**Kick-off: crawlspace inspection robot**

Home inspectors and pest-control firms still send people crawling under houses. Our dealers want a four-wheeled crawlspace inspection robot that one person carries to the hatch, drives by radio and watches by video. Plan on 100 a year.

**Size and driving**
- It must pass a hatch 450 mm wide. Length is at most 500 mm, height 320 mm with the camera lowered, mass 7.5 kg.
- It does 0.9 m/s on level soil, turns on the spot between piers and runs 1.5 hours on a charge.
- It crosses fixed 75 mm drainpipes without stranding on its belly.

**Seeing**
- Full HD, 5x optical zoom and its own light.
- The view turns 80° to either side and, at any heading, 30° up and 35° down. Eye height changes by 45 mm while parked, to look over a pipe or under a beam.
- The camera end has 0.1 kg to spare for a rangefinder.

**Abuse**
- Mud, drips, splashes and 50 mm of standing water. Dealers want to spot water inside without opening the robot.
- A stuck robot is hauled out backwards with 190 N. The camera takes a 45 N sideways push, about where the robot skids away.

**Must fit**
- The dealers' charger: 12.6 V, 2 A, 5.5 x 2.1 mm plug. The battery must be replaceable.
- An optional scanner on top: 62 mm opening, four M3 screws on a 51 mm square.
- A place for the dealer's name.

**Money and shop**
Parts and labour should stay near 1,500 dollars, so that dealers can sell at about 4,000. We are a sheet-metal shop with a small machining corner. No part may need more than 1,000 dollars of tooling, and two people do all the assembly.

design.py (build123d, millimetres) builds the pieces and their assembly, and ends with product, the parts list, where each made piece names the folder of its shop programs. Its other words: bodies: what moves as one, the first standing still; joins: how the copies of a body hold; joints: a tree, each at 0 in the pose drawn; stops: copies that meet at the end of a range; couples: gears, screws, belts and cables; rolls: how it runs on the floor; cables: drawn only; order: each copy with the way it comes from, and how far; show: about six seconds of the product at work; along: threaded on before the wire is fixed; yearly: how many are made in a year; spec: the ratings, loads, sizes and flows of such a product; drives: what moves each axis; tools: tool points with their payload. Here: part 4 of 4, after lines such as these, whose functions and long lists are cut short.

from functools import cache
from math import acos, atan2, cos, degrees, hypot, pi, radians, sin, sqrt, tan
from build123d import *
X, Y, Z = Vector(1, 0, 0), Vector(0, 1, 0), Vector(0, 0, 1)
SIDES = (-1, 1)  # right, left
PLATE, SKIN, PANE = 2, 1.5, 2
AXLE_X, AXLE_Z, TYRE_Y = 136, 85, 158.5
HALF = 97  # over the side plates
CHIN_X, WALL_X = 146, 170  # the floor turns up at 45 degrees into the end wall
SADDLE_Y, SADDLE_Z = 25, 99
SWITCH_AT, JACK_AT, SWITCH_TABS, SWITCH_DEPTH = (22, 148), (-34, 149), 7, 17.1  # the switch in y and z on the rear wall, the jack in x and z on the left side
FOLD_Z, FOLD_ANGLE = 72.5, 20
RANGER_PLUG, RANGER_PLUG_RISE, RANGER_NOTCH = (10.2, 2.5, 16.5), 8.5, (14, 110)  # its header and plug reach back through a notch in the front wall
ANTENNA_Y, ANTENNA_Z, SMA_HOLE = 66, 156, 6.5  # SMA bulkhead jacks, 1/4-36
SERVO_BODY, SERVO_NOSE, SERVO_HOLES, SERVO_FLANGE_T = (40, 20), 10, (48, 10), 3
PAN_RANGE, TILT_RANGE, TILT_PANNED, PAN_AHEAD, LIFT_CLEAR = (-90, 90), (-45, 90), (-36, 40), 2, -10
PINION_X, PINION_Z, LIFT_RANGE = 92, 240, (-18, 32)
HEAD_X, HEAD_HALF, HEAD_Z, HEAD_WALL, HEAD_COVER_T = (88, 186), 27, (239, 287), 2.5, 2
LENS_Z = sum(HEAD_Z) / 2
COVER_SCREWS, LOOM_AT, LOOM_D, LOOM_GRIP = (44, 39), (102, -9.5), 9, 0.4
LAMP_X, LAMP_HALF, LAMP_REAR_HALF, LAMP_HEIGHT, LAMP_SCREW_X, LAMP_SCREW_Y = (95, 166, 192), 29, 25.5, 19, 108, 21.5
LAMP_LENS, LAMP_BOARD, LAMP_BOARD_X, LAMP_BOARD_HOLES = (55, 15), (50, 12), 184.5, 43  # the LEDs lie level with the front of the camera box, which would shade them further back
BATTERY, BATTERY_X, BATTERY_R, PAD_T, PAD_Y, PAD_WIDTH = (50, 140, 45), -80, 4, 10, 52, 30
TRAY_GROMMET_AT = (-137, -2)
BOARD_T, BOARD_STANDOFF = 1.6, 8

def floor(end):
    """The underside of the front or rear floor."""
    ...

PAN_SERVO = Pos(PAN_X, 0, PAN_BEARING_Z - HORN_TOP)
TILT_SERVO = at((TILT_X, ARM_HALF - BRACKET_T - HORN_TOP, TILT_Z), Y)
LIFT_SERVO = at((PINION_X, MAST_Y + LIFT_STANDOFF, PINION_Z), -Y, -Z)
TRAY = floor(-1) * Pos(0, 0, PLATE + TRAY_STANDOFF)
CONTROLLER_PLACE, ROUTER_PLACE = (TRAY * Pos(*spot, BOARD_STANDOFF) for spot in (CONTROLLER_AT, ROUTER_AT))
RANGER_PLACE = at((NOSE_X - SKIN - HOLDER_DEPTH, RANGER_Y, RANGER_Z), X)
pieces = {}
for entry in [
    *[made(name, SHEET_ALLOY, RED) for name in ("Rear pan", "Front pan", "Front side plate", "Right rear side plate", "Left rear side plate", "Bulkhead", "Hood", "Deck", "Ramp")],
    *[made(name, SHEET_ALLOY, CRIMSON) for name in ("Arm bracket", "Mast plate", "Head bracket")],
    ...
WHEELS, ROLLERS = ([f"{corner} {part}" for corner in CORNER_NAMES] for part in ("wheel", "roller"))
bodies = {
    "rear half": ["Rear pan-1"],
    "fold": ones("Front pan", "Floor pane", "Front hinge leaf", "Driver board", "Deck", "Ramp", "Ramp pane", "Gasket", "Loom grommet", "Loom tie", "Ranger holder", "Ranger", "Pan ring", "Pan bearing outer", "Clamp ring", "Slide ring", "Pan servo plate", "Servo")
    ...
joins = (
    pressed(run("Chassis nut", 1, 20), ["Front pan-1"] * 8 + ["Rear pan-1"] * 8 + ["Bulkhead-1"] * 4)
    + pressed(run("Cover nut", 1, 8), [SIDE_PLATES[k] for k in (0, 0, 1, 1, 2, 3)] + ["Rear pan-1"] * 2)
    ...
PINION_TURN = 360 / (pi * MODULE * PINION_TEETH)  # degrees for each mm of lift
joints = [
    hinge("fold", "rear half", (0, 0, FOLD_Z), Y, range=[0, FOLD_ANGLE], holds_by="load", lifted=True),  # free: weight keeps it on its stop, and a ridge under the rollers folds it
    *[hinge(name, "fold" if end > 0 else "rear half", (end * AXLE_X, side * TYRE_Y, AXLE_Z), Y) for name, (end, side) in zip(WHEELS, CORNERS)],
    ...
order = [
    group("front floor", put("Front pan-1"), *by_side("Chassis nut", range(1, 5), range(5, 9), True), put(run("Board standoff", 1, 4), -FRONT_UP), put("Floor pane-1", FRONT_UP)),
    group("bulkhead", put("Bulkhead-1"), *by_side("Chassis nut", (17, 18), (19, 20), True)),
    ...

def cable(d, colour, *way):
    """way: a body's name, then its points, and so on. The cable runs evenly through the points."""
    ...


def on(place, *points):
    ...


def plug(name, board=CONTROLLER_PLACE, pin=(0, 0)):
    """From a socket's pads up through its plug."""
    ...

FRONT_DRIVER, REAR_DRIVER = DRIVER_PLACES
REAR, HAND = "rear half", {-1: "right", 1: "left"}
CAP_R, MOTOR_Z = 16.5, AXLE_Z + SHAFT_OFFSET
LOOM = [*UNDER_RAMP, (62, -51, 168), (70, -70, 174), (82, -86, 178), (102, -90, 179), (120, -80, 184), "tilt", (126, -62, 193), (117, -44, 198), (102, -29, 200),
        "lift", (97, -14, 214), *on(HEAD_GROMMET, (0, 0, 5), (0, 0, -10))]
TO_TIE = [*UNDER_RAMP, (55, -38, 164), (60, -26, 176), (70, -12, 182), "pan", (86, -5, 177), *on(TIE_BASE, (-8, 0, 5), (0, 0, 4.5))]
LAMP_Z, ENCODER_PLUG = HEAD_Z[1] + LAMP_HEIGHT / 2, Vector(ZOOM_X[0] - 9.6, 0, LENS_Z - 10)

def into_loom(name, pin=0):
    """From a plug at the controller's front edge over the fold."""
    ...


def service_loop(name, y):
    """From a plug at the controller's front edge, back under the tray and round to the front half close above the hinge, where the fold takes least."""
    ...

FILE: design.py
# Rails
#   12.6 V, about 5 A when driving and 23 A for the second that every motor and servo might stall: battery, 20 A blade fuse on the controller, main switch.
#     It feeds both drivers (10 A each at most) and, through a 1.1 A fuse that resets itself, the camera (0.4 A) and the lamp (0.15 A).
#     The main switch is the stop: it cuts every drive. The robot's 12.6 V, 2 A charger, which holds current and then voltage, plugs into the charge socket;
#     that reaches the battery through a 2.6 A resetting fuse and an ideal diode, so it is dead with no plug in it and the pack still gets its full voltage. The pack's own board reads the thermistor.
#   6 V, three rails of 5 A: a step-down converter on the controller for each servo, which takes 3 A at stall.
#   5 V, 1.5 A: step-down converter on the controller, for its processor, the router, the ranger and the four encoders; 3.3 V from it for the tilt sensor.
# Loads and sensors
#   Wheel motors: one MOSFET bridge each on the front or rear driver, by a red two-core lead. Its gate driver holds the current to 5 A, in a reversal too, and reports it;
#     the processor takes a wheel back to 2 A after a second. It starts and brakes at 1 N m, under which the fold stays flat.
#     The processor stops all four once 0.3 s pass without a drive command.
#     The motors' plugs are JST NV and the drivers' supply plugs JST VH, both for 10 A: neither fits the other's socket.
#   Wheel encoders: grey four-core leads to their driver, and on to the processor's inputs in that driver's twelve-core signal cable.
#   Pan, tilt and lift servo: three-core leads from the processor's timer outputs; those of tilt and lift run in the loom as far as the ramp.
#   Ranger: four-core lead to two pins of the processor. Tilt sensor: on the controller, behind two level shifters.
#   Camera and lamp: two cores each from the head plug, in the loom; a current sink on the controller switches and dims the lamp. The video goes to the router by the network lead in the loom.
#   The leads to the main switch, the rear driver and the router run round the tray's opening, so that the battery lifts out once it is unplugged.
#   Router: four-core lead with 5 V and the serial line, divided down to 3.3 V; two pigtails to the antennas.
cables = [
    *[cable(2.8, colour, REAR, *on(floor(-1), (-68, 50 + step, PLATE + SKIN + PAD_T + BATTERY[2]), (-68, 50 + step, 72)), (-63, 42 + step, 156), (-48, 28 + step, 161), *plug("battery", pin=(0, step))[::-1]) for colour, step in (("black", -2.5), ("red", 2.5))],
    *[cable(2.8, "red", REAR, *on(Pos(SWITCH_DEPTH - WALL_X, SWITCH_AT[0] + way * SWITCH_TABS / 2, SWITCH_AT[1]), (0, 0, 0), (7, 0, 1.5)),
            *[(x, y, z + 2.5 * way) for x, y, z in ((-135, 40, 154), (-134, 60, 156), (-120, 80, 156), (-95, 84, 156), (-66, 82, 156), (-50, 74, 158))], (-39 + 2.5 * way, 57, 159 + 2.5 * way),
            *plug("switch", pin=(2.5 * way, 0))[::-1]) for way in SIDES],
    *[cable(1.6, colour, REAR, (JACK_AT[0] + 1.6 * step, HALF - 13, JACK_AT[1]), (JACK_AT[0] + 1 + 1.6 * step, 77, JACK_AT[1] + 2), (-27 + step, 67 + step, 159), (-19 + step, 60 + step, 158), *plug("charge", pin=(step, 0))[::-1])
      for colour, step in (("red", -1.25), ("black", 1.25))],
    cable(4, "red", REAR, *plug("rear power"), (-50, -30, 163), (-52, -64, 150), (-67, -79, 136), (-98, -79, 139), (-110, -78, 156), (-122, -70, 161), *plug("power", REAR_DRIVER)[::-1]),
    cable(4, "grey", REAR, *plug("rear signal"), (-51, -48, 160), (-57, -72, 154), (-74, -82, 143), (-102, -82, 151), (-117, -64, 165), (-123, -45, 159), *plug("signal", REAR_DRIVER)[::-1]),
    # The front driver's leads swing out to the left under the apron, clear of the loom; these bights give what the fold takes
    cable(4, "red", REAR, *plug("front power"), (8, 49, 162), (14, 56, 167), (22, 65, 165), (32, 71, 155), "fold", (41, 64, 140), (39, 47, 125), (36, 27, 109), *plug("power", FRONT_DRIVER)[::-1]),
    cable(4, "grey", REAR, *plug("front signal"), (10, 30, 162), (16, 38, 167), (24, 46, 164), (34, 49, 151), "fold", (40, 37, 137), (38, 20, 124), (34, 0, 109), *plug("signal", FRONT_DRIVER)[::-1]),
    *[cable(3, "red", "fold", (AXLE_X - CAP_R, side * 14.5, MOTOR_Z), (100, side * 15, MOTOR_Z), (83, side * 14, 101), (71, side * 10, 101), *plug(f"{HAND[side]} motor", FRONT_DRIVER)[::-1]) for side in SIDES],
    *[cable(2.5, "grey", "fold", (AXLE_X + CAP_R, side * 9, MOTOR_Z), (157, side * 11, 94), (160, side * SADDLE_Y, 106), (152, side * 33, 114), (125, side * 34, 113), (90, side * 29, 104), (72, side * 21, 100),
            *plug(f"{HAND[side]} encoder", FRONT_DRIVER)[::-1]) for side in SIDES],
    *[cable(d, colour, REAR, (-AXLE_X - 3.5 + shift, side * 4.5, MOTOR_Z + CAP_R - 0.8), *on(TRAY * Pos(*TRAY_GROMMET_AT), (shift, side * 2, -3), (shift, side * 2, 8), (shift - 3, side * 2 - 6, 28), (shift - 10, reach + 8, 33)),
            *plug(f"{HAND[-side]} {kind}", REAR_DRIVER)[::-1])
      for kind, d, colour, shift, reaches in (("motor", 3, "red", 2, (-51, -39)), ("encoder", 2.5, "grey", -2, (-63, -27))) for side, reach in zip(SIDES, reaches)],
    cable(3, "grey", REAR, *plug("router"), (-52, 10, 158), (-54, 45, 146), (-54, 69, 137), (-70, 78, 133), (-100, 77, 138), (-115, 71, 154), (-123, 63, 153), *on(ROUTER_PLACE, (16, 15, 13), (16, 15, BOARD_T + 6))),
    *[cable(1.2, "black", REAR, (9 - WALL_X, side * ANTENNA_Y, ANTENNA_Z), (16 - WALL_X, side * ANTENNA_Y, ANTENNA_Z + 2), (-146, 50 + side * 14, 155), *on(ROUTER_PLACE, (-4, 6 + side * 8, 13), (-4, 6 + side * 8, BOARD_T + 4))) for side in SIDES],
    cable(3, "grey", *service_loop("ranger", -79), (52, -84, 100), (74, -83, 120), (105, -74, 124), (140, -69, 120),
          *on(RANGER_PLACE * Pos(0, RANGER_PLUG_RISE, -BOARD_T - RANGER_PLUG[2]), (0, 0.5, -5), (0, 0, 0))),
    cable(2.5, "orange", *service_loop("pan", 6), (46, 4, 107), (61, 1, 103), *on(PAN_SERVO, (-37, 0, -21), (SERVO_NOSE - SERVO_BODY[0], 0, -24))),
    cable(2.5, "#b8362c", *into_loom("tilt"), *TO_TIE, (122, -7, 169), (133, -11, 168), (138, -16, 162), (137, -16, 154), *on(TILT_SERVO, (SERVO_NOSE, 4, -26))),
    cable(2.5, "black", *into_loom("lift"), *TO_TIE, (117, 0, 172), (117, 12, 181), (103, 20, 186), "tilt", (86, 30, 185), (78, 52, 190), (86, 72, 206), *on(LIFT_SERVO, (SERVO_NOSE + 8, 0, -24), (SERVO_NOSE, 0, -26))),
    *[cable(1.3, colour, *into_loom("head", pin), *LOOM, (105, -5 + pin, LENS_Z - 9), ENCODER_PLUG + Y * pin) for colour, pin in (("red", -3.75), ("black", -1.25))],

    *[cable(1.3, colour, *into_loom("head", 2.5 - 1.25 * side), *LOOM, (102, -8, LENS_Z), (LAMP_SCREW_X - 1, side, HEAD_Z[1] - 8), (LAMP_SCREW_X, side, HEAD_Z[1] + 4), (118, side, LAMP_Z), (LAMP_BOARD_X, side, LAMP_Z))
      for colour, side in (("red", 1), ("black", -1))],
    cable(3, "blue", REAR, *on(ROUTER_PLACE, (11, -20, BOARD_T + 13.5), (11, -20, 24)), (-128, 33, 168), (-122, 63, 170), (-100, 78, 171), (-66, 77, 172), (-42, 52, 171), (-20, 5, 167), (3, -16, 166), (23, -21, 156), *LOOM, (104, -3, LENS_Z - 7), ENCODER_PLUG + Y * 4),
    cable(LOOM_D, "#38393c", *LOOM),
]

SERVO_RATED, SERVO_STALL = 0.8, 2.5  # N m
product = {
    "name": "Hellcat crawlspace inspection robot",
    "yearly": 100,
    "pieces": pieces,
    "bodies": bodies,
    "joins": joins,
    "joints": joints,
    "stops": [{"joint": "fold", "at": angle, "between": ["Guide pin-1", "Bulkhead-1"]} for angle in (0, FOLD_ANGLE)]
    + [{"joint": "lift", "at": height, "between": ["Rack-1", pin]} for height, pin in zip(LIFT_RANGE, ("Guide pin-4", "Guide pin-3"))],
    "couples": [{"follows": roller, "drive": wheel, "between": [f"Belly roller-{k}", f"Drive pulley-{k}"], "belt": f"Belt-{k}"} for k, (wheel, roller) in enumerate(zip(WHEELS, ROLLERS), 1)]
    + [{"follows": "lift pinion", "drive": "lift", "ratio": PINION_TURN, "between": ["Pinion-1", "Rack-1"]}],
    "drives": [
        # The gear motor stalls at 2.5 N m and 5 A and runs free at 150 turns a minute; the speed given is that on level ground, at 0.5 N m.
        *[{"joint": wheel, "by": [f"Gearmotor-{k}", f"Gearmotor shaft-{k}"], "rated": 1.0, "peak": 2.5, "speed": 720} for k, wheel in enumerate(WHEELS, 1)],
        {"joint": "pan", "by": ["Servo-1", "Servo output-1"], "rated": SERVO_RATED, "peak": SERVO_STALL, "speed": 60},
        {"joint": "tilt", "by": ["Servo-2", "Servo output-2"], "rated": SERVO_RATED, "peak": SERVO_STALL, "speed": 60},
        {"joint": "lift", "by": ["Servo-3", "Servo output-3"], "rated": 50, "peak": 148, "speed": 30},
    ],
    "tools": [{"on": "Camera box-1", "at": [sum(HEAD_X) / 2, 0, LENS_Z], "payload_kg": 0.1}],
    "rolls": {"along": list(X), "wheels": [[wheel, f"Tyre-{k}"] for k, wheel in enumerate(WHEELS, 1)]},
    "cables": cables,
    "order": order,
    "show": [
        {"move": {"roll": 300, "lift": LIFT_RANGE[0]}, "seconds": 1.6},
        {"light": True, "seconds": 0.3},
        {"move": {"lift": LIFT_RANGE[1], "pan": -60}, "seconds": 1.2},
        {"move": {"pan": 60, "tilt": -35}, "seconds": 1.5},
        {"move": {"pan": 0, "tilt": TILT_PANNED[1]}, "seconds": 1.2},
        {"move": {"tilt": 0, "lift": 0, "roll": 0}, "seconds": 1.2},
        {"move": {"fold": FOLD_ANGLE}, "seconds": 0.6},
        {"move": {"fold": 0}, "seconds": 0.6},
    ],
    "spec": {"size": [432, 399, None], "grams": 6500, "volts": 12.6, "run_hours": 1.5,
             # Estimates: three times its weight on the handle, and the side push on the head at which the robot slides away.
             "loads": [{"on": "Handle-1", "newtons": 190, "way": list(-X)}, {"on": "Camera box-1", "newtons": 45, "way": list(Y)}]},
}
